Hi Mara, our bike-share depots refit front wheels all day, and the brake disc is where the mistakes happen: a missed screw here, a stripped hub there. I'd like us to build our own floor-standing automatic screw-locking machine, 40 a year. The operator lays in a bare wheel at any angle and takes it out finished; the machine fetches a disc, lays it on the hub and drives the six screws. We need a wheel a minute, loading included, and at least 30 wheels before anyone refills discs.

The work is fixed. It's a 26 inch wheel with a 570 mm rim, 24 mm wide, 28 spokes and a 100 mm hub on a 17 mm axle. Discs are 140 mm across and weigh 150 g, with a 34 mm bore and six holes on a 44 mm circle. Screws are M5 x 10 with 9.5 mm heads, tightened to 6.2 N m. Whatever holds the wheel should carry 10 kg, and the rim should lie 750 to 950 mm above the floor. Depots have 220 V single phase, 1.5 kW at most, and air at 0.4 to 0.6 MPa. Keep it within 1,300 wide, 1,600 deep and 2,100 high, and under 400 kg. Nobody's hand may get to a moving part, with safety distances to ISO 13855.

Parts and labour have to stay under €20,000 a machine. The depots do their own repairs, so motors, guides and valves should be catalogue items. We're a small machine-building shop: there's no money for moulds or casting patterns, and we have no mill tall enough to take a whole machine stand.

**Design reasoning**

**What one wheel asks for**

Six screws a minute is easy; six correct ones on a wheel that lies at any angle is the task. The machine must find the holes, place a disc to match, and hold the hub against 6.2 N m while each screw seats. A camera finds the holes, so nobody has to turn the wheel to a mark.

**Bringing the wheel under the tools**

A two-place turntable would let the operator load during the cycle. Two 570 mm rims end to end sweep 1,140 mm, which leaves 80 mm a side within 1,300 for clamps, guards and guideways. That is too little, as a guideway housing alone takes 105 mm.

I use a straight shuttle with 200 mm of stroke. It has only two places, so a 32 mm air cylinder moves it and saves a servo axis. At 0.5 MPa it pulls (32² − 12²) × π/4 × 0.5 = 345 N. The rim lies 840 mm above the floor.

The axle drops into a 17.4 mm hole, four phenolic nests carry the rim, and two small cylinders push the rim central. Their hollow pads start 3 mm off the rim, as flat pads 30 mm away would let a finger in between. A press plate then lowers two rubber arcs onto the spokes. Its two 20 mm cylinders give 2 × 157 N, less a quarter for friction, or 236 N. At 86 mm radius and a friction of 0.5 that holds 10 N m; at 0.4 MPa it still holds 8 N m.

**A gantry rather than an arm**

Camera, screwdriver and disc picker with their slides weigh about 9 kg by estimate. A jointed arm for that load would take a large part of €20,000. A gantry uses plain catalogue rails and screws, so I build X, Y and Z that way.

Y and X use the same 400 W motor and bearings, and 16 mm ball screws of 20 mm lead that differ only in length, which keeps the depots' spares few. Force is 2π × 1.27 × 0.9 / 0.020 = 360 N, and speed at 3,000 rpm is 1 m/s. The aluminium channel that forms the beam has a second moment of about 5.2 × 10⁶ mm⁴. With some 17 kg in the middle of 934 mm it sags about 0.01 mm. The head hangs in front, though, and also twists this open section; the shift at the bit is to be worked out and measured, and what the camera's calibration can't take up needs a stiffer channel.

Driving both ends of the beam would need a second motor, drive and screw. I drive the right side only, for the cost. A hard stop at 1,080 N then twists the gantry. With the head at the far left, the centre of mass lies by estimate 70 mm left of the middle, 552 mm from the screw: 1,080 × 552 / 160 = 3.7 kN across each right-hand block, against a rail rating of 11.4 kN. The 160 mm between the blocks matters. At the 76 mm used on X the force would be 7.8 kN, while a block's four M4 screws grip only about 4 kN (4 × 5 kN × 0.2). Even at 160 mm that leaves 7% on a guessed friction, and the rail's own M4 screws, one every 60 mm, grip only about 1 kN each where a block pushes it off its datum edge. As drawn it can slip. Before release the rail needs a clamping strip and the blocks a sideways stop, or the drive a softer stop, whose longer braking the curtain must allow for.

**Three tools on one head**

The camera hangs 89 mm left of the head's datum, the screwdriver 23 mm right and the picker 95 mm right. To bring all three over the hub, and camera and picker over both disc stacks, the saddle moves from −203 to +197 mm, so X gets 250 mm each way.

Each working tool has its own 75 mm air slide, so the idle one stays up. Z needs intermediate heights and gets a 200 W servo with 10 mm lead: 2π × 0.64 × 0.9 / 0.010 = 360 N. Its brake holds 1.3 N m; even 17 kg asks only 0.27 N m.

The screwdriver is a bought 200 W unit with a 5:1 gearbox. It gives 2.9 N m continuously and 8.1 N m at peak, so 6.2 N m is a short burst at the end of each screw. Its torque monitoring and a depth sensor are there to catch a missed screw or a stripped hub; their limits must be set by trial. A feeder blows screws through a hose into two sprung jaws. The bit rides on a spring, so its force doesn't follow the air pressure.

Three suction cups of 4 N each lift a 1.5 N disc, and a closed-loop stepper turns it to the holes. Two stacks of twenty stand behind the work. A pin through one bolt hole of each disc keeps the holes away from the cups.

**A flat deck on an unmilled stand**

We can't face a welded stand, so I don't rely on its flatness. The frame is steel tube with 13 welded pads, each with a 1 mm shim that is peeled until all lie in one plane. The deck is 10 mm aluminium plate, and the seats for both guideways are routed in one set-up.

The deck weighs 1.147 × 1.343 × 0.010 × 2,700 = 42 kg. In steel it would be 121 kg, a heavy share of 400.

**Keeping hands out**

A door at the front would cost the operator two movements per wheel, so a light curtain guards the head. The curtain, relay and drive take 23 ms and braking from 1 m/s takes 32 ms, together 55 ms. ISO 13855 then asks 2,000 × 0.055 = 110 mm, and the head stays 114 mm behind the beams.

The shuttle runs below the curtain and can push with 483 N. It moves only while two buttons, one in each end of the apron, are held. They are 1,150 mm apart. With an estimated 0.13 s to stop, 1,600 × 0.13 + 250 = 458 mm is needed, and the nearest closing gap is 564 mm away.

**Making forty**

Nothing needs a mould or pattern. If no stock channel suits the beam, it must be milled from bar, or the buyer asked to pay for an extrusion die; that is still open. Cabinet skins and covers are laser-cut sheet, some of it folded, the hood is sawn slotted profile, and most motion parts are milled 6061. The nests are routed phenolic. The screw jaws are nickelled 42CrMo4 steel because every screw head slides through them; their hardening has yet to be specified. Rails, ball screws, motors, drives, cylinders, valves, camera and feeder are bought.

**Cables, assembly and service**

Cables climb inside the right housing and run through one carrier to the gantry and another to the head. The bends there are more than ten cable diameters. A small third carrier takes air to the shuttle.

The frame comes first, then electrics, deck with Y drive, shuttle, press and magazine. The hood's posts and lower bars go up next, then gantry and head, and the rest of the hood last. The electrics sit behind a screwed rear cover, the feeder behind the front doors. Discs are filled through two interlocked rear guards, so the machine needs free floor behind it.

**Check against the brief**

- Wheel a minute: to be tested. Moves take about 6 s and six screws 6 × 2.4 = 14 s, which leaves 40 s for loading and the camera.
- 30 wheels between refills: met, 40.
- 6.2 N m: met by the screwdriver, whose peak is 8.1 N m. The grip on the spokes rests on an assumed friction and is to be tested.
- 10 kg on the fixture: met. With about 24 kg of shuttle it makes 334 N, most of it on the two front blocks: 334 × 278 / 333 / 2 = 139 N each, rated 4.61 kN.
- Rim height: met, 840 mm.
- Size: met, about 1,166 wide over screw heads, 1,450 deep with the start of the mains cable, and 1,829 high with the tower light.
- Mass: estimated at 300 kg, to be weighed.
- 220 V, 1.5 kW: to be measured. X and Y together, the 24 V supply and the feeder make 800 + 240 + 40 = 1,080 W before losses.
- Air at 0.4 to 0.6 MPa: to be tested at 0.4, both the press's hold and the slides' speeds.
- Hands and ISO 13855: missed. A gap of 130 mm over the fixture, and 175 mm beside it, stays open under the curtain for the wheel, and 58 mm over it. An arm can reach in while the head works. The pushers leave a finger no room at the rim, but on an empty fixture they run their whole 35 mm, and can catch one between yoke and cylinder. The curtain and the rear guards' switches stop the servo axes and the shuttle, but not the air slides or the press. All this must be put right before release: a curtain ahead of the fixture's working place, with the side guards carried forward to it, has to close every way in. It and the rear guards' switches must stop the air slides, press and pushers too, at a distance set by their measured stopping times. While the fixture crosses its beams only the shuttle may move, on its two buttons, which takes a little of the 40 s. The model doesn't have this new curtain, the longer side guards or the valves for such a stop yet: of these moves only the shuttle's has a valve that can halt it midway. The model also still closes and opens the pushers at the loading place, where the operator's hands are; they must do both with the fixture behind the beams. The curtain's margin is only 4 mm, with the soft screw hose hanging nearer still, and both stopping times must be measured.
- Catalogue motors, guides and valves: met.
- €20,000: not costed; parts and hours must still be priced, the new curtain and valves included. One-sided Y drive, air for two-place moves, shared X and Y parts and the unmilled stand serve it.

Two more points remain. The two-hand buttons are a wide reach for a small person: the depots' smallest operators must try it, and if they can't hold both, the buttons must move closer together, still 458 mm from any closing gap. The nests fit this one rim size.

design.py (build123d, millimetres) builds the pieces and their assembly, and ends with product, the parts list, where each made piece names the folder of its shop programs. Its other words: bodies: what moves as one, the first standing still; joins: how the copies of a body hold; joints: a tree, each at 0 in the pose drawn; stops: copies that meet at the end of a range; couples: gears, screws, belts and cables; springs: their two ends; cables: drawn only; order: each copy with the way it comes from, and how far; show: about six seconds of the product at work; carries: the load of its use; yearly: how many are made in a year; spec: the ratings, loads, sizes and flows of such a product; drives: what moves each axis; tools: tool points with their payload; unit: two parts of one bought reducer or screw. Part 1 of 7:

FILE: design.py
"""Floor-standing gantry screw-driving robot: it lays a brake disc on a bicycle hub and drives the six screws."""

import math
from collections import namedtuple
from functools import cache

from build123d import *


LEFT, RIGHT, FRONT, BACK, DOWN, UP = (-1, 0, 0), (1, 0, 0), (0, -1, 0), (0, 1, 0), (0, 0, -1), (0, 0, 1)
SIDES = (1, -1)  # right, left

# Metric screws: ISO 261 pitches, ISO 273 clearance holes
CAP, BUTTON, SUNK, GRUB = "ISO4762", "ISO7380", "ISO10642", "ISO4026"
PITCH = {3: 0.5, 4: 0.7, 5: 0.8, 6: 1, 8: 1.25, 10: 1.5, 16: 2}
CLEARANCE = {3: 3.4, 4: 4.5, 5: 5.5, 6: 6.6, 8: 9}
COUNTERBORE = {3: 6.5, 4: 7.5, 5: 9.5, 6: 11, 8: 14}
CAP_HEAD = {3: 5.5, 4: 7, 5: 8.5, 6: 10, 8: 13}
BUTTON_HEAD = {3: 5.7, 4: 7.6, 5: 9.5, 6: 10.5, 8: 14}
HEX_KEY = {3: 2.5, 4: 3, 5: 4, 6: 5, 8: 6}
RIVET_NUT, RIVET_NUT_NECK = {3: (5.1, 9), 4: (6.1, 10)}, 4  # hole and length; the thread begins behind the neck
LEAD_IN, PRESS_FIT = 0.5, 0.02  # chamfer at a seat's mouth; a dowel's hole is reamed this much under
DOWEL, SEAT = 5, 2  # locating dowels; the depth of a milled seat, or the height of its datum edge
THIN, SHEET, HEAVY = 1.2, 1.5, 2  # sheet gauges; every bend has one thickness as its inside radius

# Table and cabinet
TABLE_W = 1150
TABLE_D = 1400
DECK_Z, DECK_T, DECK_FRONT = 770, 10, 56
APRON_BOTTOM, APRON_CREASE, APRON_RUN, APRON_LAP, APRON_RETURN = 672, 733, 53, 80, 20
CABINET_W, OVERHANG = 1080, 35
LEG, TUBE_W, TUBE_H, TUBE_WALL, TUBE_R = 60, 40, 60, 2, 4
BASE_Z = 92
PAD, PAD_T, PAD_SHIM = 30, 11, 1  # a shim on each welded pad is peeled until all lie in one plane
FRAME_TOP = DECK_Z - DECK_T - PAD_SHIM - PAD_T
SILL_Z, HEADER_Z = BASE_Z + TUBE_H, FRAME_TOP - TUBE_H  # the opening between the rails
LEG_X, LEG_Y = (CABINET_W - LEG) / 2, (OVERHANG + LEG / 2, TABLE_D - OVERHANG - LEG / 2)
SIDE_RAIL_X, OPENING_W, INSIDE_W = (CABINET_W - TUBE_W) / 2, CABINET_W - 2 * LEG, CABINET_W - 2 * TUBE_W
SIDE_RAIL_L = LEG_Y[1] - LEG_Y[0] - LEG
SILL_Y, HEADER_Y, REAR_RAIL_Y = OVERHANG + TUBE_W / 2, OVERHANG + LEG + TUBE_W / 2, TABLE_D - OVERHANG - TUBE_W / 2
BEARER_Y, REAR_BEARER_Y, FLOOR_Z, SKIN_INSET = 542, 950, 100, 6
BACKPLATE_Y, STILE_W = REAR_BEARER_Y + TUBE_W / 2, 45  # the backplate walls the electrics off from the feeder behind the doors
HATCH_W, HATCH_Z, HATCH_LAP = 610, (182, 630), 25  # the way to the electrics, under a screwed cover
REAR_SKIN_Y, SKIN_H = TABLE_D - OVERHANG - SKIN_INSET, HEADER_Z - SILL_Z
PADS = [(s * SIDE_RAIL_X, y) for s in SIDES for y in (570, 930, 1275)] + [(s * 320, HEADER_Y) for s in SIDES] + [(0, y) for y in (REAR_BEARER_Y, BEARER_Y, REAR_RAIL_Y)]
FRONT_PADS = [(s * SIDE_RAIL_X, 170) for s in SIDES]  # the deck only rests on these
FOOT_PLATE, FOOT_PLATE_T, FOOT_D, FOOT_STUD, FOOT_H = 130, 10, 110, 16, 130
DOOR_GAP, DOOR_T, DOOR_H, DOOR_OPENS = 3, 20, 511, 95
DOOR_W = OPENING_W / 2 - 1.5 * DOOR_GAP
PIVOT_IN, PIVOT_BACK, PIVOT_D, HINGE_T, WASHER_T, SPACER_L = 10, 9, 6, 3, 1.6, 17  # hidden pivots
PIVOT_X, PIVOT_Y, DOOR_Z = OPENING_W / 2 - DOOR_GAP - PIVOT_IN, OVERHANG + PIVOT_BACK, SILL_Z + HINGE_T + WASHER_T + DOOR_H / 2
HINGE_SCREWS, SILL_SCREW_Y = (-24, -6), SILL_Y + 10
PULL_X, PULL_W, PULL_H, PULL_CAP, PULL_RIM = 56, 56, 134, 12, 4
CATCH_X, CATCH_PITCH = 50, 30
STAY_R, STAY_T, STAY_HOOK, STAY_FOOT, DOOR_STOP, DOOR_STOP_R = (68, 84, 108), 4, 10, 226, (12, 14), 75  # the stay's hook, arc and foot; the post that it meets
DOOR_STOP_ANGLE = 180 - math.degrees(math.asin((SILL_SCREW_Y - PIVOT_Y) / DOOR_STOP_R))
DOOR_EARTH = (-70, 2)  # from the pivot
PANEL_X, PANEL_W, PANEL_H, BUTTON_PITCH, BUTTON_D, ROCKER = -44, 308, 44, 41.5, 16, (22, 19.2)
BUTTON_HOLE, BUTTON_L = BUTTON_D + 0.3, 28
TWO_HAND_Y, TWO_HAND_Z = 20, 722  # the shuttle's two-hand control to ISO 13851: a button in each end of the apron, facing outward, ahead of the legs

# Hood of 40 x 40 profile with 8 mm slots
PROFILE, SLOT, LIP, SLOT_DEEP, CORE = 40, 8.2, 3, 12, 6.8
POST_X, POST_Y, BROW_Y = (TABLE_W - PROFILE) / 2, (340, TABLE_D - PROFILE / 2), 60
HOOD_TOP, HOOD_H = 1645, 290
LEVELS = (DECK_Z + PROFILE / 2, HOOD_TOP - HOOD_H + PROFILE / 2, HOOD_TOP - PROFILE / 2)  # the rails' middles
CROSS_L, LONG_L, SHORT_L = 2 * POST_X - PROFILE, POST_Y[1] - POST_Y[0] - PROFILE, POST_Y[0] - BROW_Y - PROFILE
PANEL_DEEP, PANEL_LAP, GUARD_T, ROOF_INSET = 8, SLOT_DEEP - 0.25, 5, 8
GUARD_GAP, GUARD_LAP, GUARD_OPENS, GUARD_HINGE, GUARD_HINGE_Z, GUARD_LATCH, GUARD_LATCH_X = 3, 10, 180, (38, 48, 5, 22), 190, (60, 25, 18), 50  # the two rear guards are doors
SOFFIT_LIP = 30  # the soffit shuts the brow from below, so that no arm passes over the light curtain; its free edge is folded up
JOINING_PLATE, JOINING_T = (2 * PROFILE, PROFILE, 38), 4  # along the bar, along the post, width
SCREEN_X, SCREEN_Z, SCREEN, SCREEN_GLASS, SCREEN_CASE = 331, 1512, (234, 160), (183, 104), (220, 146, 34)
TOWER_X, TOWER_Y, TOWER_FOOT, TOWER_BODY, TOWER_H = 510, 110, 52, 110, 182
CURTAIN, CURTAIN_Z, CURTAIN_STANDOFF, CURTAIN_SCREW = 30, (945, 1313), 8, 25

# Profile rails: size 15 and miniature 15
Guide = namedtuple("Guide", "width height pitch hole head sink top gap wide long steel along across thread deep")
SIZE_15 = Guide(15, 15, 60, 4.5, 7.5, 5.3, 28, 4.3, 34, 61.4, 39.4, 26, 26, 4, 5)
MINI_15 = Guide(15, 10, 40, 3.5, 6, 4.5, 16, 4, 32, 42, 26.7, 20, 25, 3, 4)
X_RAIL_L, Y_RAIL_L, SHUTTLE_RAIL_L, Z_RAIL_L, TOOL_RAIL_L = 660, 745, 598, 200, 120

# Ball screw drives
# Each runs along z from the screw's shoulder, with the motor at -z and its seat at -x.
Spindle = namedtuple("Spindle", "d lead journal end tail nut flange flats holes fixed floating width tail_l buffer buffers_at")
LARGE = Spindle(16, 20, 12, 10, 10, 32, 53, 38, (42, 30), (12, 28, 8), (10, 26, 8), 76, 30, (16, 25), (29, -29))
SMALL = Spindle(12, 10, 10, 8, 8, 24, 40, 30, (32, 45), (10, 26, 8), (8, 22, 7), 64, 16, (12, 15), (-25,))
AXIS_H, DRIVE_H, DRIVE_L, BEARING_WALL, MOTOR_WALL, DRIVE_FLOOR = 32, 66, 77, 20, 12, 12
JOURNAL_L, END_L, NUT_L, NUT_FLANGE_T, BUFFER_X, BUFFER_L, Z_BUFFER_L = 30, 15, 28, 10, 4, LARGE.buffer[1], SMALL.buffer[1]
RETAINER, RETAINER_HOLES, RETAINER_GAP = (50, 36, 4), (36, 22), 0.2
SERVO, SERVO_PILOT, SERVO_HOLES, SERVO_SHAFT, SERVO_FLANGE_T = 60, 50, 49.5, (14, 30), 8  # 60 mm servo flange, holes on a 70 circle
SERVO_L, BRAKE_SERVO_L, COUPLING_D, COUPLING_L = 100, 118, 29, 34
SWITCH_L, SWITCH_GAP, SWITCH_AHEAD, Z_SWITCH_AHEAD = 30, 3, 20, 8  # a limit switch looks at the slide from the side, and trips more than a braking distance before the buffers
X_SWITCH_GAP = 4.5  # the X switches stand midway between the rails, clear of the blocks' steel, and the nut's flange passes over them
CLAMP_SEATS = [(10, 3, -6), (10, 3, 6 - COUPLING_L)]

# Y axis in the side housings
Y_RANGE = (0, 500)
HOUSING_X, HOUSING_W, HOUSING_Y, HOUSING_H, HOUSING_END_T, HOUSING_SIDE_H = 467, 105, (510, 1355), 307, 10, 289
Y_COVER_W, Y_COVER_T = 122, 4
COVER_CORNER = (10, 14, 10)
SUPPORT_X, SUPPORT_T, SUPPORT_H, Y_SCREW_Z, Y_SHOULDER = 440, 20, 264, 995, 702
HOUSING_L, HOUSING_MID = HOUSING_Y[1] - HOUSING_Y[0], sum(HOUSING_Y) / 2
SUPPORT_L = HOUSING_L - 2 * HOUSING_END_T
GANTRY_Y, CARRIAGE_L, CARRIAGE_W, PLATE_T, BLOCK_PITCH, LEG_OFFSET, NUT_SEAT_L, NUT_BRACKET_W = 700, 140, 96, 12, 76, 69, 30, 46
Y_BLOCKS, LEG_SCREWS = (-122, 38), (3, 20)  # one side drives the gantry, so its blocks stand far apart to keep it square in a quick stop; count and pitch of a leg's screws
Y_RAIL_Y = GANTRY_Y + (sum(Y_BLOCKS) + sum(Y_RANGE)) / 2
CARRIAGE_Z = DECK_Z + SUPPORT_H + SIZE_15.top
Y_THREAD = 2 * BUFFER_L + NUT_SEAT_L + Y_RANGE[1] - Y_RANGE[0]

# X axis
X_RANGE = (-250, 250)
BEAM_Z, BEAM_L, BEAM_H, BEAM_D, BEAM_WALL, BEAM_END_T, SADDLE_T = 1190, 1084, 124, 80, 7, 8, 16
STRIP_W, MOTOR_COVER_X, COVER_SCREW_PITCH = 74, 359, 34
X_RAIL_Z, EAR_Z, EAR_W, EAR_H, EARS, EAR_SCREWS = 37, 47, 14, 72, ((-12, 19), (57, 70)), (-1, 63.5)
BEAM_SEAT_Y, BEAM_TOP = GANTRY_Y + BEAM_D / 2 - PLATE_T, BEAM_Z + BEAM_H / 2
X_SHOULDER, X_THREAD = X_RANGE[1] + CARRIAGE_L / 2 + BUFFER_L, 2 * BUFFER_L + CARRIAGE_L + X_RANGE[1] - X_RANGE[0]
COVER_SCREW_X = (X_SHOULDER + BEARING_WALL / 2, X_SHOULDER + DRIVE_L - MOTOR_WALL / 2)
GANTRY_LEG_H = BEAM_Z - BEAM_H / 2 - CARRIAGE_Z - PLATE_T

# Cable carriers: bend radius, width, thickness, the loop's lower and upper run, gap between the cross bars, and from the bend to the fixed end
Carrier = namedtuple("Carrier", "radius width thick lower upper gap fixed")
Y_CARRIER, X_CARRIER, SHUTTLE_CARRIER = Carrier(87.5, 76, 30, 50, 25, 2, 560), Carrier(91, 50, 28, 266, 198, 14, 521), Carrier(33, 22, 18, 105, 95, 5, 315)
Y_BEND, X_BEND, SHUTTLE_BEND = (HOUSING_X + 6, 677, 1183.5), (-178, 713, 1357), (-367, 375, 812)  # the head passes 3 from the Y carrier, and the sliding X loop 2 from the hood
TONGUE_L, LINK_WALL = 18, 2.5
TRAY_X, TRAY_D, TRAY_H = (380, 420, 548), 100, 38
CABLE_SLOT, CABLE_SLOT_X, HOSE_HOLE = (76, 32), 14, 18  # in the covers
RISER_X, RISER_Y, COVER_SLOT_Y, X_MOTOR_HOLE = 475, 1215, 1326, (526, 700)  # the cables' way to the gantry

# Z axis and head. Sizes count from the line of the tools, 1000 above the floor.
HEAD_Y, HEAD_Z, Z_RANGE = 500, 1000, (0, 100)
Z_BASE_X, Z_BASE_Z = (-8, 92), (45, 500)
Z_SEAT_Y = BEAM_SEAT_Y - EAR_H - PLATE_T - HEAD_Y
Z_SCREW_X, Z_RAIL_X, SLIDER_X, SLIDER_Z, SLIDER_H, Z_BLOCK_PITCH = 54, 12, (-6, 31, 82), (176, 266), 70, 46
Z_THREAD, Z_NUT_SUNK, SLIDER_STEP = 2 * Z_BUFFER_L + SLIDER_Z[1] - SLIDER_Z[0] + Z_RANGE[1], NUT_FLANGE_T + 4, (86, 30)  # the nut lies sunk, and the buffers meet the step
SLIDE_T = 10
HEAD_FACE = Z_SEAT_Y - SLIDER_H - SLIDE_T
SLIDE_FACE = HEAD_FACE - MINI_15.top - SLIDE_T
HEAD_X, HEAD_BOTTOM, HEAD_STEP, HEAD_TOP = (-107, 135, 182), 47, 150, 241
CAMERA_X, DRIVER_X, PICKER_X = -89, 23, 95
NOSE_CYLINDER_X, FEED_CYLINDER_X, FEED_CYLINDER_Y, PICKER_CYLINDER_X, TOOL_STROKE = -54, -16, 15, 161, 75
BRACKET, TAB_Z, NOSE_SLIDE_X, NOSE_SLIDE_Z, PICKER_SLIDE_X, PICKER_SLIDE_Z = (38, 36, 20), 188, (-30, 50), (46, 233), 54, (60, 210)
NOSE_BLOCK_Z, FEED_BLOCK_Z, PICKER_BLOCK_Z = 200, 167, 170
TIE_SCREWS, DEPTH_SENSOR, DEPTH_SENSOR_Z = {"Nose": ((-24,), (148, 175)), "Picker": ((63, 126), (148, 175))}, (10, 12, 38), 62
MOUNT_W, MOUNT_FRONT, MOUNT_Z, MOUNT_HOLES, NECK_D, TAB_T = 49, -25, (139, 185), (38, 34), 18, 8
DRIVER_W, DRIVER_FLANGE_T, DRIVER_CAP_T, DRIVER_L, BIT_TIP, BIT_D, BIT_HEX = 54, 14, 6, 154, 66, 5, 6.35
DRIVER_RATIO, GEAR_L, ROTOR_L = 5, 36, 90  # the planetary stage under the motor
POST_HEAD, POST_STEM, POST_RELIEF, FLOAT, SPRING_D, SPRING_WIRE = (13, 16), 6, 1.85, 15, 12, 1.2  # with the feed right out, the driver floats on its spring from the first thread to the last
NOSE_Z, NOSE_W, NOSE_D, NOSE_WALL, CHANNEL_D, FEED_Z, FEED_ANGLE, FEED_FACE, FEED_TUBE = (24, 46, 60), 32, 22, 7, 10, 26, 30, 34, (12, 1, 36, 8)
BARB_L = 8
FEED_SPRING_FREE, JAW_WIRE, JAW_SPRING_FREE = 54, 0.6, 8.5  # 16 N on the bit beside the driver's weight, 11 N on each jaw
JAW_T, JAW_PIVOT, JAW_TOP, JAW_TIP, JAW_SEAT, JAW_RAMP, JAW_PIN, JAW_OPENS, JAW_SPRING = 14, (11.5, 34), 45, -4, 0.7, 2.4, 3, 8, (4, 41.5, 6.2, 13)
PICKER_BEARING_Z, PICKER_BLOCK, PICKER_SHAFT_D, PICKER_TURN = 97, (60, 27, 31), 16, 90
STEPPER, STEPPER_L, STEPPER_PILOT, STEPPER_HOLES, STEPPER_SHAFT = 57, 78, 38.1, 47.14, (8, 25)  # NEMA 23
SHAFT_RELIEF, SHAFT_THREAD = (15, 17), 28  # M12 x 1 for the lock nut, from the bearings' shoulder
COLLAR_D, COLLAR_Z, DISC_D, DISC_Z, FINGER_D, FINGER_L, FINGER_R, FINGER_SUNK, FINGER_ANGLES = 50, 77, 58, 37, 9, 41, 23, 7, (10, 130, 250)
CUP_H, SHAFT_FLAT, HOME_R, HOME_FLAG = 16, 1, 30, (14, 35)  # the collar's flag passes under the home switch
CUP_LIP = DISC_Z + FINGER_SUNK - FINGER_L - CUP_H  # 3 under a waiting screw's tip, so that a carried disc passes it
CAMERA, CAMERA_Z, LENS_L, LIGHT_D, LIGHT_H, LIGHT_Z, LIGHT_ARM_D, LIGHT_HOLE, LIGHT_SCREWS_R = 29, (120, 162), 34, 92, 18, 52, 82, 40, 33

# Round air cylinders (ISO 6432 for the 16 bore)
Ram = namedtuple("Ram", "bore stroke tube cap_d cap nose nose_pitch nose_l rod reach thread pitch thread_l dead")
TOOL_RAM = Ram(16, TOOL_STROKE, 17.3, 20, 12, 16, 1.5, 17, 6, 22, 6, 1, 16, 52)
SHUTTLE_RAM = Ram(32, 200, 35, 40, 16, 24, 2, 16, 12, 28, 10, 1.25, 20, 70)
PISTON_L = 10

# Shuttle and fixture. Sizes count from the hub's axis on the fixture's top.
HUB_Y, FIXTURE_W, FIXTURE_D, FIXTURE_T, SHUTTLE_T, SHIM_W, SHIM_T = 405, 700, 660, 10, 15, 88, 6
FIXTURE_Z, WORK_Y = DECK_Z - SEAT + MINI_15.top + SHIM_T + SHUTTLE_T + FIXTURE_T, HUB_Y + SHUTTLE_RAM.stroke
SHUTTLE_RAIL_X, SHUTTLE_BLOCK_Y, STOP = 260, (-55, 278), (52, 20, 13)  # at the front, rails, blocks and stops stay under the table all the stroke
RAIL_GUARD_Y = (85, 300)  # a smooth bar fills the way in front of each rail, 1 under the shim, so that no gap closes on a finger
RAM_X, RAM_Z, RAM_Y, RAM_BRACKET, PUSH_ROD_D, LUG_X, LUG_T = 372, 21, 740, (38, 15, 42), 14, (309, 387), 20
RIM_D, RIM_W, RIM_DEEP, SPOKES, SPOKE_D, HUB_FLANGES, HUB_Z, AXLE_D = 570, 24, 17, 28, 2, (10, 64), (-13, 87), 17
NEST_X, NEST_Y, NEST_BASE_T, NEST_CAP_T, NEST_LEDGE, NEST_SCREWS = (140, 260), (150, 293), 25, 28, 23, ((178, 272), (238, 225))
NEST_PLAY, NEST_LEAD = 1.5, 3  # the chamfers of the caps and of the axle's hole catch a wheel that is laid in this far aside
WINDOW_X, WINDOW_Y, FIXTURE_PINS = (120, 205), (35, 110), ((-320, 150), (320, -150))
LOCATOR, LOCATORS = (60, 30, 16), [(-82, -190), (48, -190), (-150, 0), (150, 0), (-90, 140), (70, 140)]
PUSHER_X, PUSHER_W, PUSHER_H, PUSHER_STROKE, PUSHER_RODS, PUSHER_PAD, ARM_Y = (205, 291), 42, 17, 35, 9, (55, 70, 25), 79

# Cross plate, press plate and disc magazine
CROSS_W, CROSS_Y, CROSS_Z, CROSS_T, THROAT_W, THROAT_Y = 820, (540, 720), 169, 15, 250, 685
PILLAR_X, PILLAR_IN, PILLAR_D, PILLAR_COLLAR = 392, 22, 20, (34, 22, 4)
PRESS_W, PRESS_Y, PRESS_Z, PRESS_T, PRESS_STROKE, PRESS_CYLINDER_X, COMPACT = 356, (524, 716), 148, 10, 30, 160, (34, 52, 24)
GUIDE_PIN, GUIDE_BUSH, GUIDE_AT, COMPACT_SEAT = (10, 70), (14, 25), (85, 702), (47, 10)
PRESS_FOOT, PRESS_HOLDS = (80, 92, 120, 20), 25  # radii, angle and height of the pads that bear on the spokes round the hub; the stroke at which they hold
PRESS_CYLINDER_Y = 55  # behind the hub, so that the picker passes in front while the camera is over it
ROTOR_D, ROTOR_BORE, ROTOR_BOLTS, STACK_H = 140, 34, 44, 40  # six-bolt brake disc, IS 44 circle
RING_D, RING_FLANGE, RING_L, RING_SCREWS_R = 156, (176, 3), PRESS_T, 83
MAGAZINE_Y, MAGAZINE_X, MAGAZINE, MAGAZINE_FOOT, MAGAZINE_FRONT = 985, 108, (500, 90, 107), 25, 346
STACK_Y = 965  # the picker reaches the stacks before the Y axis meets its limit switch
MAGAZINE_POST_D, MAGAZINE_POST_AT, SPINDLE_FLANGE, CLOCK_ANGLE = 22, (190, -20), (56, 8), FINGER_ANGLES[0] + 30  # a pin through one bolt hole keeps the holes between the cups

# Controls behind the rear cover; x counts to the right as seen from there
BACKPLATE_W, BACKPLATE_Z, BACKPLATE_FOOT, BACKPLATE_WAY = INSIDE_W - 4, (FLOOR_Z + SHEET, DECK_Z - DECK_T - 2), 25, (400, 640)
DRIVES_Z, DIN_Z, LOW_Z, DIN_X, DIN_H = 560, 390, 250, (-295, 265), 7.5
AMPLIFIER, AMPLIFIER_X = (45, 160, 140), {"Y": -270, "X": -205, "Z": -140, "Spindle": -75}
STEP_DRIVE, STEP_DRIVE_X, VISION, VISION_X, FILTER, FILTER_X = (34, 118, 76), -10, (60, 150, 130), 85, (50, 85, 40), 195
DIN_DEVICES = {"Circuit breaker": (-265, 36, 85, 70), "Contactor": (-210, 45, 80, 85), "Safety relay": (-100, 45, 100, 112), "Power supply": (-45, 50, 124, 112), "Controller": (70, 150, 90, 83), "Terminal block": (200, 80, 50, 42)}  # x, width, height, depth
BOARD, BOARD_X, BOARD_INSET, STANDOFF_L, MANIFOLD, MANIFOLD_X, HEAD_MANIFOLD_Z = (130, 80, 1.6), -45, 5, 10, (100, 60, 28), 155, 398
BOARD_PLUG_Y, BOARD_PLUGS = 30, {1: (-44, 0), -1: (-28, 28)}  # supply and inputs above, valves below
FEEDER, FEEDER_AT, FEEDER_OUTLET = (264, 348, 346), (-325, 330), 276
HOSE_WAY = (-440, FLOOR_Z + SHEET + FEEDER_OUTLET)
FAN, FAN_HOLES, FAN_AT, ISOLATOR_AT, GLAND_AT, AIR_UNIT_AT, AIR_HOLE_AT = 120, 105, (405, 570), (405, 420), (440, 230), (-425, 330), (-360, 420)
FRAME_EARTH_AT, COVER_EARTH_AT, DECK_EARTH_AT = (370, 230), (260, 230), (150, 1250)
DECK_WAYS = {"hood": (440, 420), "left curtain": (-490, 400), "right curtain": (490, 400), "fixture": (-367, 790), "press": (-396, 740), "shuttle": (372, 1075), "guards": (385, 1285), "hose": (-478, 1285)}
WAY_D, GLAND_HOLE = 24, 20.5


# ---------------------------------------------------------------- Features

ON_BASE = (Align.CENTER, Align.CENTER, Align.MIN)
CUT = Mode.SUBTRACT


def frame(origin, z, x=None):
    """A place whose z and x point the given ways."""
    return Plane(origin, x_dir=x, z_dir=z).location


def span(size, middle=0):
    return middle - size / 2, middle + size / 2


def grid(xs, ys, z=0):
    return [(x, y, z) for x in xs for y in ys]


def row(count, pitch, middle=0):
    return [middle + (k - (count - 1) / 2) * pitch for k in range(count)]


def polar(radius, angle, z=0):
    return radius * math.cos(math.radians(angle)), radius * math.sin(math.radians(angle)), z


def block(x, y, z, mode=Mode.ADD):
    """A block between two limits on each axis."""
    with Locations((sum(x) / 2, sum(y) / 2, sum(z) / 2)):
        Box(abs(x[1] - x[0]), abs(y[1] - y[0]), abs(z[1] - z[0]), mode=mode)


def boss(points, way, d, length, mode=Mode.ADD):
    """Cylinders that start at the points and run along the way."""
    with Locations(*[frame(p, way) for p in (points if isinstance(points, list) else [points])]):
        Cylinder(d / 2, length, align=ON_BASE, mode=mode)


def bore(points, way, d, depth):
    boss(points, way, d, depth, CUT)


def seat(points, way, d, depth):
    """A bore that something fits, with its lead-in."""
    bore(points, way, d, depth)
    with Locations(*[frame(p, way) for p in (points if isinstance(points, list) else [points])]):
        Cone(d / 2 + LEAD_IN, d / 2, LEAD_IN, align=ON_BASE, mode=CUT)


def outline(corners, plane=Plane.XY):
    """A sketch through the corners; a third figure rounds that corner."""
    with BuildSketch() as sketch:
        Polygon(*[c[:2] for c in corners], align=None)
        for c in corners:
            if len(c) > 2 and c[2]:
                fillet(sketch.vertices().sort_by_distance((c[0], c[1], 0))[0], c[2])
    return plane * sketch.sketch


def rounded(x, y, radius, plane=Plane.XY):
    return outline([(x[0], y[0], radius), (x[1], y[0], radius), (x[1], y[1], radius), (x[0], y[1], radius)], plane)


def hexagon(flats, z=0):
    return outline([polar(flats / math.sqrt(3), 60 * k)[:2] for k in range(6)], Plane.XY.offset(z))


def octagon(size, corner, z=0):
    a, b = size / 2, size / 2 - corner
    return outline([(a, -b), (a, b), (b, a), (-b, a), (-a, b), (-a, -b), (-b, -a), (b, -a)], Plane.XY.offset(z))


def turned(profile, mode=Mode.ADD):
    """The profile of (radius, z) corners, revolved about z."""
    revolve(outline(profile, Plane.XZ), Axis.Z, mode=mode)


def beside(line, distance):
    """The line moved to its left, with the way it turns at each corner."""
    ways = [(Vector(b) - Vector(a)).normalized() for a, b in zip(line, line[1:])]
    moved = []
    for p, a, b in zip(line, ways[:1] + ways, ways + ways[-1:]):
        mitre = Vector(-a.Y - b.Y, a.X + b.X) / (1 + a.dot(b))
        moved.append((p[0] + mitre.X * distance, p[1] + mitre.Y * distance, round(a.cross(b).Z, 6)))
    return moved


def folded(line, t, plane):
    """The section of bent sheet: one face follows the line, and the metal lies to its left."""
    face = [(x, y, turn and (2 * t if turn > 0 else t)) for x, y, turn in beside(line, 0)]
    back = [(x, y, turn and (t if turn > 0 else 2 * t)) for x, y, turn in beside(line, t)]
    return outline(face + back[::-1], plane)


# ---------------------------------------------------------------- Parts list

PIECES, PLACES, NAMES, COPIES, BODIES, SCREWS, DOWELS = {}, {}, {}, {}, {}, {}, {}
STEEL, SHEET_STEEL, ALUMINIUM, SHEET_ALUMINIUM, PHENOLIC = "mild steel S235", "steel DC01", "aluminium 6061-T6", "aluminium 5052-H32", "phenolic laminate"
GREY, PALE, ANODISED, BLACK, BLACK_PLASTIC, AMBER = "#bdbdb0 paint", "#cdcec3 paint", "aluminium", "black paint", "black plastic", "#d9822b plastic"

# Sets of the very same bought part share one line of the list: the part, what its sets' names end in, and where they are used.
SAME_PARTS = (
    ("Rivet nut M4", "rivet nut", "Sill, Header, Skin, Bearer, Floor, Backplate"), ("Rivet nut M3", "rivet nut", "Catch, Apron, Shelf, Arm"),
    ("Hammer nut", "nut", "Post joining, Bar joining, Side guard, Post hinge, Guard switch"), ("Dowel", "dowel", "X, Y, Z, Z base, Head plate"),
    ("Flow control", "flow control", "Nose, Picker, Feed, Shuttle, Pusher, Press"), ("Check valve", "check valve", "Nose, Picker, Feed, Press"),
    ("Limit switch", "limit switch", "X, Y, Z"), ("Switch nut", "switch nut", "X, Y, Z, Picker"),
    ("Retainer screw", "retainer screw", "X, Y, Z, Picker"), ("Coupling screw", "coupling screw", "X, Y, Z, Picker"),
    ("Servo screw", "motor screw", "X, Y, Z"), ("Ball nut screw", "nut screw", "X, Y, Z"), ("Anchor screw", "anchor screw", "X, Y, Shuttle"),
    ("Skirt screw", "skirt screw", "Right, Left, Rear"), ("Bar screw", "bar screw", "Cross, Long, Short"), ("Hinge screw", "hinge screw", "Post, Guard"),
    ("Button screw M5", "screw", "Post joining, Bar joining, Side guard, Guard knob, Magazine post"), ("Slide screw", "slide screw", "Nose, Picker"),
    ("Backplate screw", "screw", "Backplate foot"), ("Rail stop screw", "screw", "Rail guard"))
SHARED = {f"{use} {ending}": piece for piece, ending, uses in SAME_PARTS for use in uses.split(", ")}


def listed(name, entry, body, places):
    """Enters a set of copies of a piece; body is one name for all, or one for each."""
    piece, places = SHARED.get(name, name), places if isinstance(places, list) else [places]
    before = len(COPIES.setdefault(piece, []))
    PIECES[piece], PLACES[name], NAMES[name] = entry, places, [f"{piece}-{before + k + 1}" for k in range(len(places))]
    COPIES[piece] += places
    for copy, owner in zip(NAMES[name], [body] * len(places) if isinstance(body, str) else body):
        BODIES.setdefault(owner, []).append(copy)


def made(name, material, finish, body, places, **words):
    listed(name, {"folder": name.lower().replace(" ", "_"), "material": material, "finish": finish, **words}, body, places)


def bought(name, sold_as, material, finish, grams, body, places, **words):
    listed(name, {"bought": sold_as, "material": material, "finish": finish, "grams": grams, **words}, body, places)


def standard(name, sold_as, body, places):
    listed(name, {"bought": sold_as}, body, places)


def thread(male, d, start, way, length, pitch=None):
    return {"male": male, "d": d, "pitch": pitch or PITCH[d], "from": list(start), "to": list(Vector(start) + Vector(way) * length)}


def screws(name, kind, d, length, body, frames, way, seats):
    """A set of screws: their heads bear at the seats and their shanks point along the way, in each of the frames."""
    places = [f * frame(at, -Vector(way)) for f in (frames if isinstance(frames, list) else [frames]) for at in seats]
    SCREWS[name] = SCREWS[SHARED.get(name, name)] = (kind, d, length)
    listed(name, {"bought": f"{kind} M{d}x{length}", "finish": "blackened steel" if kind in (CAP, GRUB) else "stainless steel"}, body, places)


def screw_places(piece, name):
    home = PLACES[piece][0].inverse()
    return Locations(*[home * place for place in PLACES[name]])


def cleared(piece, *names, counterbored=False):
    """The piece's clearance holes for these sets of screws."""
    for name in names:
        kind, d, length = SCREWS[name]
        with screw_places(piece, name):
            boss((0, 0, 0), DOWN, CLEARANCE[d], length, CUT)
            if counterbored:
                boss((0, 0, 0), UP, COUNTERBORE[d], 20, CUT)
            if kind == SUNK:
                Cone(0, 1.15 * d, 1.15 * d, align=(Align.CENTER, Align.CENTER, Align.MAX), mode=CUT)


def tapped(piece, *names, through=False):
    """The piece's tapped holes for these sets of screws; blind ones go four pitches past the tip."""
    for name in names:
        _, d, length = SCREWS[name]
        with screw_places(piece, name):
            boss((0, 0, 0), DOWN, d, length + (10 if through else math.ceil(4 * PITCH[d])), CUT)


def rivet_nuts(name, body, *sets):
    """The threads in thin walls; each set is a set of screws and what they pass through before the wall."""
    d = SCREWS[sets[0][0]][1]
    places, taps = [place * Pos(0, 0, -grip) for screw, grip in sets for place in PLACES[screw]], [thread(False, d, (0, 0, -RIVET_NUT_NECK), DOWN, RIVET_NUT[d][1] - RIVET_NUT_NECK)]
    bought(f"{name} rivet nut", f"flush rivet nut M{d}, knurled", "steel", "zinc steel", 1.2, body, places, threads=taps)


def riveted(piece, name, d):
    """The piece's holes for a set of rivet nuts."""
    with screw_places(piece, f"{name} rivet nut"):
        boss((0, 0, 0), DOWN, *RIVET_NUT[d], CUT)


def dowels(name, length, body, frames, way, points):
    """A set of dowels: they start at the points and run along the way, in each of the frames."""
    DOWELS[name] = length
    standard(f"{name} dowel", f"ISO2338 {DOWEL}x{length}", body, [f * frame(at, way) for f in (frames if isinstance(frames, list) else [frames]) for at in points])


def reamed(piece, name, pressed=False, behind=1):
    """The piece's holes for a set of dowels, a press or a slip fit; they begin so far behind the dowels."""
    with screw_places(piece, f"{name} dowel"):
        boss((0, 0, -behind), UP, DOWEL + (-PRESS_FIT if pressed else PRESS_FIT), behind + DOWELS[name] + 1, CUT)


WORLD, DECK, HEAD, FIXTURE = Location(), Pos(0, 0, DECK_Z), Pos(0, HEAD_Y, HEAD_Z), Pos(0, HUB_Y, FIXTURE_Z)
TURNS = [Rot(0, 0, 0), Rot(0, 0, 180)]  # right, left


# ---------------------------------------------------------------- Standard parts

@cache
def make_screw(kind, d, length):
    with BuildPart() as screw:
        shank = [(0, -length), (0.38 * d, -length), (d / 2, 0.12 * d - length)]
        if kind == CAP:
            top, key = d, HEX_KEY[d]
            turned(shank + [(d / 2, 0), (CAP_HEAD[d] / 2, 0), (CAP_HEAD[d] / 2, 0.9 * d), (0.45 * CAP_HEAD[d], top), (0, top)])
        elif kind == BUTTON:
            top, key, r = 0.55 * d, 0.63 * d, BUTTON_HEAD[d] / 2
            turned(shank + [(d / 2, 0), (r, 0), (r, 0.08 * d), (0.8 * r, 0.36 * d), (0.42 * d, top), (0, top)])
        elif kind == SUNK:
            top, key = 0, 0.63 * d
            turned(shank + [(d / 2, -0.62 * d), (1.12 * d, 0), (0, 0)])
        else:
            top, key = 0, d / 2
            turned(shank + [(d / 2, 0), (0, 0)])
        extrude(hexagon(key, top), 0.45 * d, DOWN, mode=CUT)
    return screw.part


@cache
def make_nut(d, flats, height):
    with BuildPart() as nut:
        extrude(hexagon(flats), height, UP)
        edge = min(0.1 * d, height / 4)
        turned([(d / 2, 0), (flats / 2, 0), (0.58 * flats, edge), (0.58 * flats, height - edge), (flats / 2, height), (d / 2, height)], Mode.INTERSECT)
    return nut.part


@cache
def make_lock_nut(d, flats, height):
    with BuildPart() as nut:
        add(make_nut(d, flats, height))
        turned([(d / 2, height), (0.47 * flats, height), (0.4 * flats, height + 1.5), (d / 2, height + 1.5)])  # nylon ring
    return nut.part


@cache
def make_rivet_nut(d):
    outside, length = RIVET_NUT[d]
    with BuildPart() as nut:
        boss((0, 0, 0), DOWN, outside, length)
        bore((0, 0, 0), DOWN, d, length)
        bore((0, 0, 0), DOWN, d + 0.4, RIVET_NUT_NECK)
    return nut.part


@cache
def make_ring(bore_d, outside, length):
    with BuildPart() as ring:
        boss((0, 0, 0), UP, outside, length)
        bore((0, 0, 0), UP, bore_d, length)
    return ring.part


@cache
def make_dowel(d, length):
    with BuildPart() as dowel:
        boss((0, 0, 0), UP, d, length)
        chamfer(dowel.edges().filter_by(GeomType.CIRCLE), 0.08 * d)
    return dowel.part


def make_inner_ring(size):
    return make_ring(size[0], size[0] + 0.32 * (size[1] - size[0]), size[2])


@cache
def make_outer_ring(size):
    d, outside, width = size
    seal, land, edge = d / 2 + 0.16 * (outside - d) + 0.05, outside / 2 - 0.16 * (outside - d), 0.3
    with BuildPart() as ring:
        turned([(seal, edge), (land, edge), (land, 0), (outside / 2 - edge, 0), (outside / 2, edge), (outside / 2, width - edge), (outside / 2 - edge, width), (land, width), (land, width - edge), (seal, width - edge)])
    return ring.part


def rail_section(guide, play):
    w, n, h = guide.width / 2 + play, guide.width / 2 - 1.5 + play, guide.height
    half = [(w, 0), (w, 0.45 * h), (n, 0.58 * h), (n, 0.68 * h), (w, 0.8 * h), (w, h + play)]
    return outline(half + [(-y, z) for y, z in half[::-1]], Plane.YZ)


def rail_holes(guide, length):
    return row(int((length - 12) // guide.pitch) + 1, guide.pitch)


@cache
def make_rail(guide, length):
    with BuildPart() as rail:
        extrude(rail_section(guide, 0), length / 2, RIGHT, both=True)
        with Locations(*grid(rail_holes(guide, length), [0], guide.height)):
            CounterBoreHole(guide.hole / 2, guide.head / 2, guide.sink)
    return rail.part


@cache
def make_rail_block(guide):
    with BuildPart() as runner:
        block(span(guide.steel), span(guide.wide), (guide.gap, guide.top))
        block(span(guide.long), span(guide.wide - 1), (guide.gap, guide.top - 0.6))  # end caps with wipers
        extrude(rail_section(guide, 0.04), guide.long, RIGHT, both=True, mode=CUT)
        bore(grid(span(guide.along), span(guide.across), guide.top), DOWN, guide.thread, guide.deep)
    return runner.part


def guideway(name, guide, length, fixed, moving, rails, blocks, screw_length, grip, block_screw_length):
    """Rails with their blocks and both sets of screws; grip is what the block screws pass through."""
    sold_as = f"profile rail and carriage {'15' if guide is SIZE_15 else 'miniature 15'}, standard, {length} long, {11.4 if guide is SIZE_15 else 4.61} kN"
    places = [rail * Pos(x, 0, 0) for rail in rails for x in blocks]
    taps = [thread(False, guide.thread, p, DOWN, guide.deep) for p in grid(span(guide.along), span(guide.across), guide.top)]
    bought(f"{name} rail", sold_as, "bearing steel", "ground steel", round(length * (1.45 if guide is SIZE_15 else 1.06)), fixed, rails)
    bought(f"{name} block", sold_as, "bearing steel", "ground steel", 180 if guide is SIZE_15 else 59, moving, places, threads=taps)
    screws(f"{name} rail screw", CAP, guide.thread, screw_length, fixed, rails, DOWN, grid(rail_holes(guide, length), [0], guide.height - guide.sink))
    screws(f"{name} block screw", CAP, guide.thread, block_screw_length, moving, places, DOWN, grid(span(guide.along), span(guide.across), guide.top + grip))


def ram_ports(ram):
    return [(0, ram.cap_d / 2, -ram.cap / 2), (0, ram.cap_d / 2, ram.cap / 2 - ram.dead - ram.stroke)]


@cache
def make_ram_body(ram):
    length = ram.dead + ram.stroke
    with BuildPart() as body:
        boss([(0, 0, 0), (0, 0, ram.cap - length)], DOWN, ram.cap_d, ram.cap)
        boss((0, 0, 0), DOWN, ram.tube, length)
        boss((0, 0, 0), UP, ram.nose, ram.nose_l)
        boss((0, 0, -length), DOWN, ram.nose, ram.nose_l)
        for z in (-ram.cap - 22, ram.cap + 22 - length):  # reed switches on their bands
            boss((0, 0, z - 3), UP, ram.tube + 1.6, 6)
            block(span(7), (-ram.tube / 2 + 1, -ram.tube / 2 - 0.9), span(20, z))
        bore((0, 0, -ram.dead / 2 + PISTON_L / 2), DOWN, ram.bore, ram.stroke + PISTON_L)
        bore((0, 0, ram.nose_l), DOWN, ram.rod + 0.06, ram.nose_l + ram.dead / 2)
        for x, y, z in ram_ports(ram):
            bore((x, y - 0.6, z), BACK, 9.4, 2)
            bore((x, y, z), FRONT, 5, 5.5)
    return body.part


@cache
def make_ram_rod(ram):
    back = -ram.dead / 2 - PISTON_L / 2 - ram.stroke
    with BuildPart() as rod:
        boss((0, 0, back), UP, ram.bore - 0.06, PISTON_L)
        boss((0, 0, back), UP, ram.rod, ram.reach - back)
        boss((0, 0, ram.reach), UP, ram.thread, ram.thread_l)
    return rod.part


@cache
def make_flow_control():
    with BuildPart() as valve:
        turned([(0, -4), (2.5, -4), (2.5, 0), (4.5, 0), (4.5, 15), (2, 15), (2, 19), (3.5, 19), (3.5, 23), (0, 23)])
        boss((0, 0, 8), RIGHT, 8.6, 17)
        bore((17, 0, 8), LEFT, 4, 8)
    return valve.part


def flow_controls(name, body, places):
    bought(f"{name} flow control", "one-way flow control elbow M5, 4 mm tube", "brass and PBT", BLACK_PLASTIC, 8, body, places, threads=[thread(True, 5, (0, 0, 0), DOWN, 4)])


@cache
def make_check_valve():
    with BuildPart() as valve:
        turned([(0, -4), (2.5, -4), (2.5, 0), (4.5, 0), (4.5, 2), (5.5, 3), (5.5, 17), (4.3, 18), (4.3, 27), (2, 27), (2, 19), (0, 19)])  # the pilot's socket is on top
        boss((0, 0, 8), RIGHT, 8.6, 17)
        bore((17, 0, 8), LEFT, 4, 8)
    return valve.part


def check_valves(name, body, places):
    """They keep the air under a piston until the other port gets pressure, so that nothing sinks when the supply is vented."""
    bought(f"{name} check valve", "pilot-operated check valve with throttle, elbow M5, 4 mm tubes", "brass and PBT", "nickel", 16, body, places, threads=[thread(True, 5, (0, 0, 0), DOWN, 4)])


def ram(name, size, fixed, moving, place, out=0):
    """A round cylinder with its rod, drawn so far out, and a throttle in each port; that which lifts a tool has a check valve."""
    sold_as = f"round air cylinder {size.bore} x {size.stroke}, cushioned at both ends, magnetic piston, two reed switches, {round(0.6 * math.pi * size.bore ** 2 / 4)} N at 6 bar"
    ports = [(x, y - 0.6, z) for x, y, z in ram_ports(size)]
    taps = [thread(True, size.nose, (0, 0, 0), UP, size.nose_l, size.nose_pitch), *[thread(False, 5, p, FRONT, 4.9) for p in ports]]
    bought(f"{name} cylinder", sold_as, "stainless steel 304 and aluminium", "stainless steel", 95 if size is TOOL_RAM else 420, fixed, place, threads=taps)
    bought(f"{name} rod", sold_as, "stainless steel", "chrome", 38 if size is TOOL_RAM else 260, moving, place * Pos(0, 0, out), threads=[thread(True, size.thread, (0, 0, size.reach), UP, size.thread_l, size.pitch)])
    fittings = [place * frame(p, BACK, DOWN) for p in ports]
    if size is TOOL_RAM:
        check_valves(name, fixed, fittings.pop(0))
    flow_controls(name, fixed, fittings)


# ---------------------------------------------------------------- Cabinet

CORNERS = [Pos(LEG_X, LEG_Y[0]) * Rot(0, 0, 90), Pos(-LEG_X, LEG_Y[0]), Pos(LEG_X, LEG_Y[1]) * Rot(0, 0, 180), Pos(-LEG_X, LEG_Y[1]) * Rot(0, 0, -90)]
LOW_RAIL_Z, TOP_RAIL_Z = BASE_Z + TUBE_H / 2, FRAME_TOP - TUBE_H / 2
made("Leg", STEEL, GREY, "frame", [c * Pos(0, 0, BASE_Z) for c in CORNERS])
made("Side rail", STEEL, GREY, "frame", [frame((s * SIDE_RAIL_X, LEG_Y[0] + LEG / 2, z), BACK, RIGHT) for z in (LOW_RAIL_Z, TOP_RAIL_Z) for s in SIDES])
made("Sill", STEEL, GREY, "frame", frame((-OPENING_W / 2, SILL_Y, LOW_RAIL_Z), RIGHT, BACK))
made("Rear rail", STEEL, GREY, "frame", [frame((-OPENING_W / 2, REAR_RAIL_Y, z), RIGHT, BACK) for z in (LOW_RAIL_Z, TOP_RAIL_Z)])
made("Header", STEEL, GREY, "frame", frame((-INSIDE_W / 2, HEADER_Y, TOP_RAIL_Z), RIGHT, BACK))
made("Deck bearer", STEEL, GREY, "frame", [frame((-INSIDE_W / 2, y, TOP_RAIL_Z), RIGHT, BACK) for y in (REAR_BEARER_Y, BEARER_Y)])
made("Floor bearer", STEEL, GREY, "frame", frame((-INSIDE_W / 2, BEARER_Y, FLOOR_Z + SHEET + TUBE_W / 2), RIGHT, UP))
made("Deck pad", STEEL, GREY, "frame", [Pos(x, y, FRAME_TOP) for x, y in PADS + FRONT_PADS])
made("Foot plate", STEEL, GREY, "frame", [c * Pos(0, 0, BASE_Z - FOOT_PLATE_T) for c in CORNERS])
made("Floor", SHEET_STEEL, GREY, "frame", Pos(0, TABLE_D / 2, FLOOR_Z))
made("Side skin", SHEET_STEEL, GREY, "frame", [frame((s * (CABINET_W / 2 - SKIN_INSET), TABLE_D / 2, SILL_Z), (-s, 0, 0), (0, -s, 0)) for s in SIDES])
made("Rear skin", SHEET_STEEL, GREY, "frame", frame((0, REAR_SKIN_Y, SILL_Z), FRONT, RIGHT))
made("Stile", SHEET_STEEL, GREY, "frame", [frame((s * (CABINET_W / 2 - SKIN_INSET - THIN - STILE_W / 2), BACKPLATE_Y, SILL_Z), FRONT, RIGHT) for s in SIDES])
made("Rear cover", SHEET_STEEL, GREY, "frame", frame((0, REAR_SKIN_Y + THIN, SILL_Z), FRONT, RIGHT))
bought("Deck shim", "laminated shim ring 9 x 28 x 1, peels in 0.05 steps", "stainless steel", "stainless steel", 4, "frame", [pad * Pos(0, 0, PAD_T) for pad in PLACES["Deck pad"]])
screws("Rear cover screw", BUTTON, 4, 10, "frame", WORLD, FRONT, [(x, REAR_SKIN_Y + THIN, z) for x in row(3, HATCH_W / 2 + HATCH_LAP - 10) for z in (HATCH_Z[0] - HATCH_LAP + 10, HATCH_Z[1] + HATCH_LAP - 10)])
rivet_nuts("Skin", "frame", ("Rear cover screw", THIN))
bought("Levelling foot", "levelling foot M16 x 80, steel base 110 with rubber pad and two anchor holes", "steel", "chrome", 620, "frame", CORNERS, threads=[thread(True, FOOT_STUD, (0, 0, FOOT_H), DOWN, 80)])
standard("Foot nut", "ISO4032 M16", "frame", [c * Pos(0, 0, BASE_Z - FOOT_PLATE_T - 14.8) for c in CORNERS])


def square_tube(width, height, length):
    extrude(rounded(span(width), span(height), TUBE_R), length, UP)
    extrude(rounded(span(width - 2 * TUBE_WALL), span(height - 2 * TUBE_WALL), TUBE_R - TUBE_WALL), length, UP, mode=CUT)


@cache
def make_leg():
    with BuildPart() as leg:
        square_tube(LEG, LEG, FRAME_TOP - BASE_Z)
    return leg.part


@cache
def make_side_rail():
    with BuildPart() as rail:
        square_tube(TUBE_W, TUBE_H, SIDE_RAIL_L)
    return rail.part


def make_sill():
    with BuildPart() as sill:
        square_tube(TUBE_W, TUBE_H, OPENING_W)
        riveted("Sill", "Sill", 4)
        riveted("Sill", "Catch", 3)
    return sill.part


@cache
def make_rear_rail():
    with BuildPart() as rail:
        square_tube(TUBE_W, TUBE_H, OPENING_W)
    return rail.part


def make_header():
    with BuildPart() as header:
        square_tube(TUBE_W, TUBE_H, INSIDE_W)
        riveted("Header", "Header", 4)
    return header.part


@cache
def make_deck_bearer():
    with BuildPart() as bearer:
        square_tube(TUBE_W, TUBE_H, INSIDE_W)
        riveted("Deck bearer", "Bearer", 4)
    return bearer.part


def make_floor_bearer():
    with BuildPart() as bearer:
        square_tube(TUBE_W, TUBE_H, INSIDE_W)
    return bearer.part


@cache
def make_deck_pad():
    with BuildPart() as pad:
        block(span(PAD), span(PAD), (0, PAD_T))
        tapped("Deck pad", "Deck screw")
    return pad.part


@cache
def make_foot_plate():
    limits = (-LEG / 2, FOOT_PLATE - LEG / 2)
    with BuildPart() as plate:
        extrude(rounded(limits, limits, TUBE_R), FOOT_PLATE_T, UP)
        bore((0, 0, 0), UP, FOOT_STUD, FOOT_PLATE_T)
    return plate.part


def make_floor():
    depth, notch = REAR_RAIL_Y - SILL_Y - TUBE_W, LEG - TUBE_W
    with BuildPart() as floor:
        block(span(INSIDE_W), span(depth - 2 * notch), (0, SHEET))
        block(span(OPENING_W), span(depth), (0, SHEET))
        cleared("Floor", "Feeder screw")
        riveted("Floor", "Floor", 4)
    return floor.part


def vent_slots(x, y, t, count):
    """Two columns of slots that no finger passes."""
    with BuildSketch() as slots:
        with Locations(*grid(row(2, 90, x), row(count, 14, y))):
            SlotOverall(80, 5)
    extrude(slots.sketch, t, UP, mode=CUT)


@cache
def make_side_skin():
    with BuildPart() as skin:
        block(span(SIDE_RAIL_L), (0, SKIN_H), (0, THIN))
    return skin.part


@cache
def make_stile():
    with BuildPart() as stile:  # closes the gap between backplate and side skin
        block(span(STILE_W), (0, SKIN_H), (0, THIN))
    return stile.part


def make_rear_cover():
    with BuildPart() as cover:
        extrude(rounded(span(HATCH_W + 2 * HATCH_LAP), (HATCH_Z[0] - HATCH_LAP - SILL_Z, HATCH_Z[1] + HATCH_LAP - SILL_Z), 5), THIN, UP)
        vent_slots(-180, 130, THIN, 11)  # air inlet, across from the fan
        cleared("Rear cover", "Rear cover screw", "Earth screw")
    return cover.part

def make_rear_skin():
    (fan_x, fan_z), level = FAN_AT, lambda at: (at[0], at[1] - SILL_Z, 0)
    with BuildPart() as skin:
        block(span(OPENING_W), (0, SKIN_H), (0, THIN))
        extrude(rounded(span(HATCH_W), [z - SILL_Z for z in HATCH_Z], 10), THIN, UP, mode=CUT)
        with BuildSketch():  # fan grille
            for y in row(11, 9):
                with Locations((fan_x, fan_z - SILL_Z + y)):
                    SlotOverall(2 * round(math.sqrt(56 ** 2 - y ** 2)) - 4, 5)
        extrude(amount=THIN, mode=CUT)
        bore(level(ISOLATOR_AT), UP, 10.5, THIN)
        bore([level(GLAND_AT), level(AIR_HOLE_AT)], UP, GLAND_HOLE, THIN)
        cleared("Rear skin", "Fan screw", "Isolator screw", "Air unit screw", "Earth screw")
        riveted("Rear skin", "Skin", 4)
    return skin.part


@cache
def make_levelling_foot():
    r = FOOT_D / 2
    with BuildPart() as foot:
        turned([(0, 0), (r, 0), (r, 11), (r - 3, 14), (28, 16), (17, 35), (FOOT_STUD / 2, 35), (FOOT_STUD / 2, FOOT_H), (0, FOOT_H)])
        extrude(hexagon(24, 35), 15, UP)
        bore([polar(r - 11, a) for a in (30, 210)], UP, 11, 20)
    return foot.part


# Doors on hidden pivots
DOORS = ("right door", "left door")
DOOR_PLACES = [Pos(PIVOT_X, PIVOT_Y, DOOR_Z), Pos(-PIVOT_X, PIVOT_Y, DOOR_Z) * Rot(0, 180, 0)]
LOWER_HINGES = [Pos(PIVOT_X, PIVOT_Y, SILL_Z + HINGE_T / 2), Pos(-PIVOT_X, PIVOT_Y, SILL_Z + HINGE_T / 2) * Rot(0, 180, 0)]
UPPER_HINGES = [Pos(0, 0, HEADER_Z - SILL_Z - HINGE_T) * p for p in LOWER_HINGES]
PULLS = [door * Pos(PULL_X - PIVOT_X, -PIVOT_BACK, 0) for door in DOOR_PLACES]
PULL = "recessed door pull 134 x 56, aluminium with plastic ends, snap-in"
made("Door", SHEET_STEEL, GREY, DOORS, DOOR_PLACES)
made("Door stay", STEEL, GREY, DOORS, [Pos(0, 0, THIN + (STAY_T - DOOR_H) / 2) * door for door in DOOR_PLACES])
made("Door stop", STEEL, GREY, "frame", [Pos(s * (PIVOT_X + polar(DOOR_STOP_R, DOOR_STOP_ANGLE)[0]), SILL_SCREW_Y, SILL_Z) for s in SIDES])
made("Lower hinge plate", STEEL, "zinc steel", "frame", LOWER_HINGES)
made("Upper hinge plate", STEEL, "zinc steel", "frame", UPPER_HINGES)
standard("Lower pivot", "ISO2338 6x12", "frame", [Pos(s * PIVOT_X, PIVOT_Y, SILL_Z) for s in SIDES])
standard("Upper pivot", "ISO2338 6x30", "frame", [Pos(s * PIVOT_X, PIVOT_Y, HEADER_Z - 30) for s in SIDES])
standard("Pivot washer", "NYLON M6", "frame", [Pos(s * PIVOT_X, PIVOT_Y, SILL_Z + HINGE_T) for s in SIDES])
bought("Pivot spacer", "nylon spacer 6.4 x 12 x 17", "PA6", "white plastic", 2, "frame", [Pos(s * PIVOT_X, PIVOT_Y, HEADER_Z - HINGE_T - SPACER_L) for s in SIDES])
bought("Door pull", PULL, "aluminium", ANODISED, 55, DOORS, PULLS)
bought("Pull end", PULL, "ABS", "dark grey plastic", 6, [d for d in DOORS for _ in SIDES], [p * Pos(0, 0, s * (PULL_H - PULL_CAP) / 2) for p in PULLS for s in SIDES])
bought("Door catch", "magnetic catch 44 x 16 with long pole shoes, 4 kg", "ABS and ferrite", BLACK_PLASTIC, 25, "frame", [Pos(s * CATCH_X, SILL_SCREW_Y, SILL_Z) for s in SIDES])
screws("Lower hinge screw", CAP, 4, 12, "frame", WORLD, DOWN, grid([s * (PIVOT_X + x) for s in SIDES for x in HINGE_SCREWS], [SILL_SCREW_Y], SILL_Z + HINGE_T))
screws("Upper hinge screw", CAP, 4, 12, "frame", WORLD, UP, grid([s * (PIVOT_X + x) for s in SIDES for x in HINGE_SCREWS], [HEADER_Y], HEADER_Z - HINGE_T))
screws("Catch screw", CAP, 3, 25, "frame", PLACES["Door catch"], DOWN, grid(span(CATCH_PITCH), [0], 16))
rivet_nuts("Sill", "frame", ("Lower hinge screw", HINGE_T))
rivet_nuts("Header", "frame", ("Upper hinge screw", HINGE_T))
rivet_nuts("Catch", "frame", ("Catch screw", 16))


@cache
def make_door():
    (x0, x1), (y0, y1), (z0, z1), relief = (PIVOT_IN - DOOR_W, PIVOT_IN), (-PIVOT_BACK, DOOR_T - PIVOT_BACK), span(DOOR_H), 2 * THIN + 0.6
    with BuildPart() as door:
        extrude(folded([(x0, y1), (x0, y0), (x1, y0), (x1, y1)], THIN, Plane.XY), DOOR_H / 2 - relief, UP, both=True)
        extrude(folded([(y1, z1), (y0, z1), (y0, z0), (y1, z0)], THIN, Plane.YZ.offset(x0 + relief)), DOOR_W - 2 * relief, RIGHT)
        bore((0, 0, z0), UP, PIVOT_D + 0.3, DOOR_H)
        bore((*DOOR_EARTH, z0), UP, CLEARANCE[5], DOOR_H)  # in both flanges, so that one door serves either side
        block(span(PULL_W - 2 * PULL_RIM + 0.4, PULL_X - PIVOT_X), (y0, y1), span(PULL_H - 2 * PULL_CAP + 0.4), CUT)
    return door.part


@cache
def make_door_stay():
    (hook, inner, outer), front, back = STAY_R, 3 - PIVOT_BACK, DOOR_T - PIVOT_BACK
    face = DOOR_STOP_ANGLE - math.degrees(math.asin(DOOR_STOP[0] / 2 / DOOR_STOP_R)) - DOOR_OPENS
    tip, middle = face - STAY_HOOK, (inner + outer) / 2
    with BuildPart() as stay:
        with BuildSketch():
            Circle(outer)
            Circle(inner, mode=CUT)
            add(outline([(0, 0), *[polar(2 * outer, angle)[:2] for angle in (tip, 120, 180)]]), mode=Mode.INTERSECT)
            add(outline([(*polar(hook, tip)[:2], 3), polar(middle, tip)[:2], polar(middle, face)[:2], polar(hook, face)[:2]]))
            add(outline([(-inner - 2, front), polar(middle, 170)[:2], polar(middle, 150)[:2], (-STAY_FOOT, back, 3), (-STAY_FOOT, front, 3)]))
        extrude(amount=STAY_T / 2, both=True)
    return stay.part


@cache
def make_door_stop():
    with BuildPart() as post:
        boss((0, 0, 0), UP, *DOOR_STOP)
    return post.part
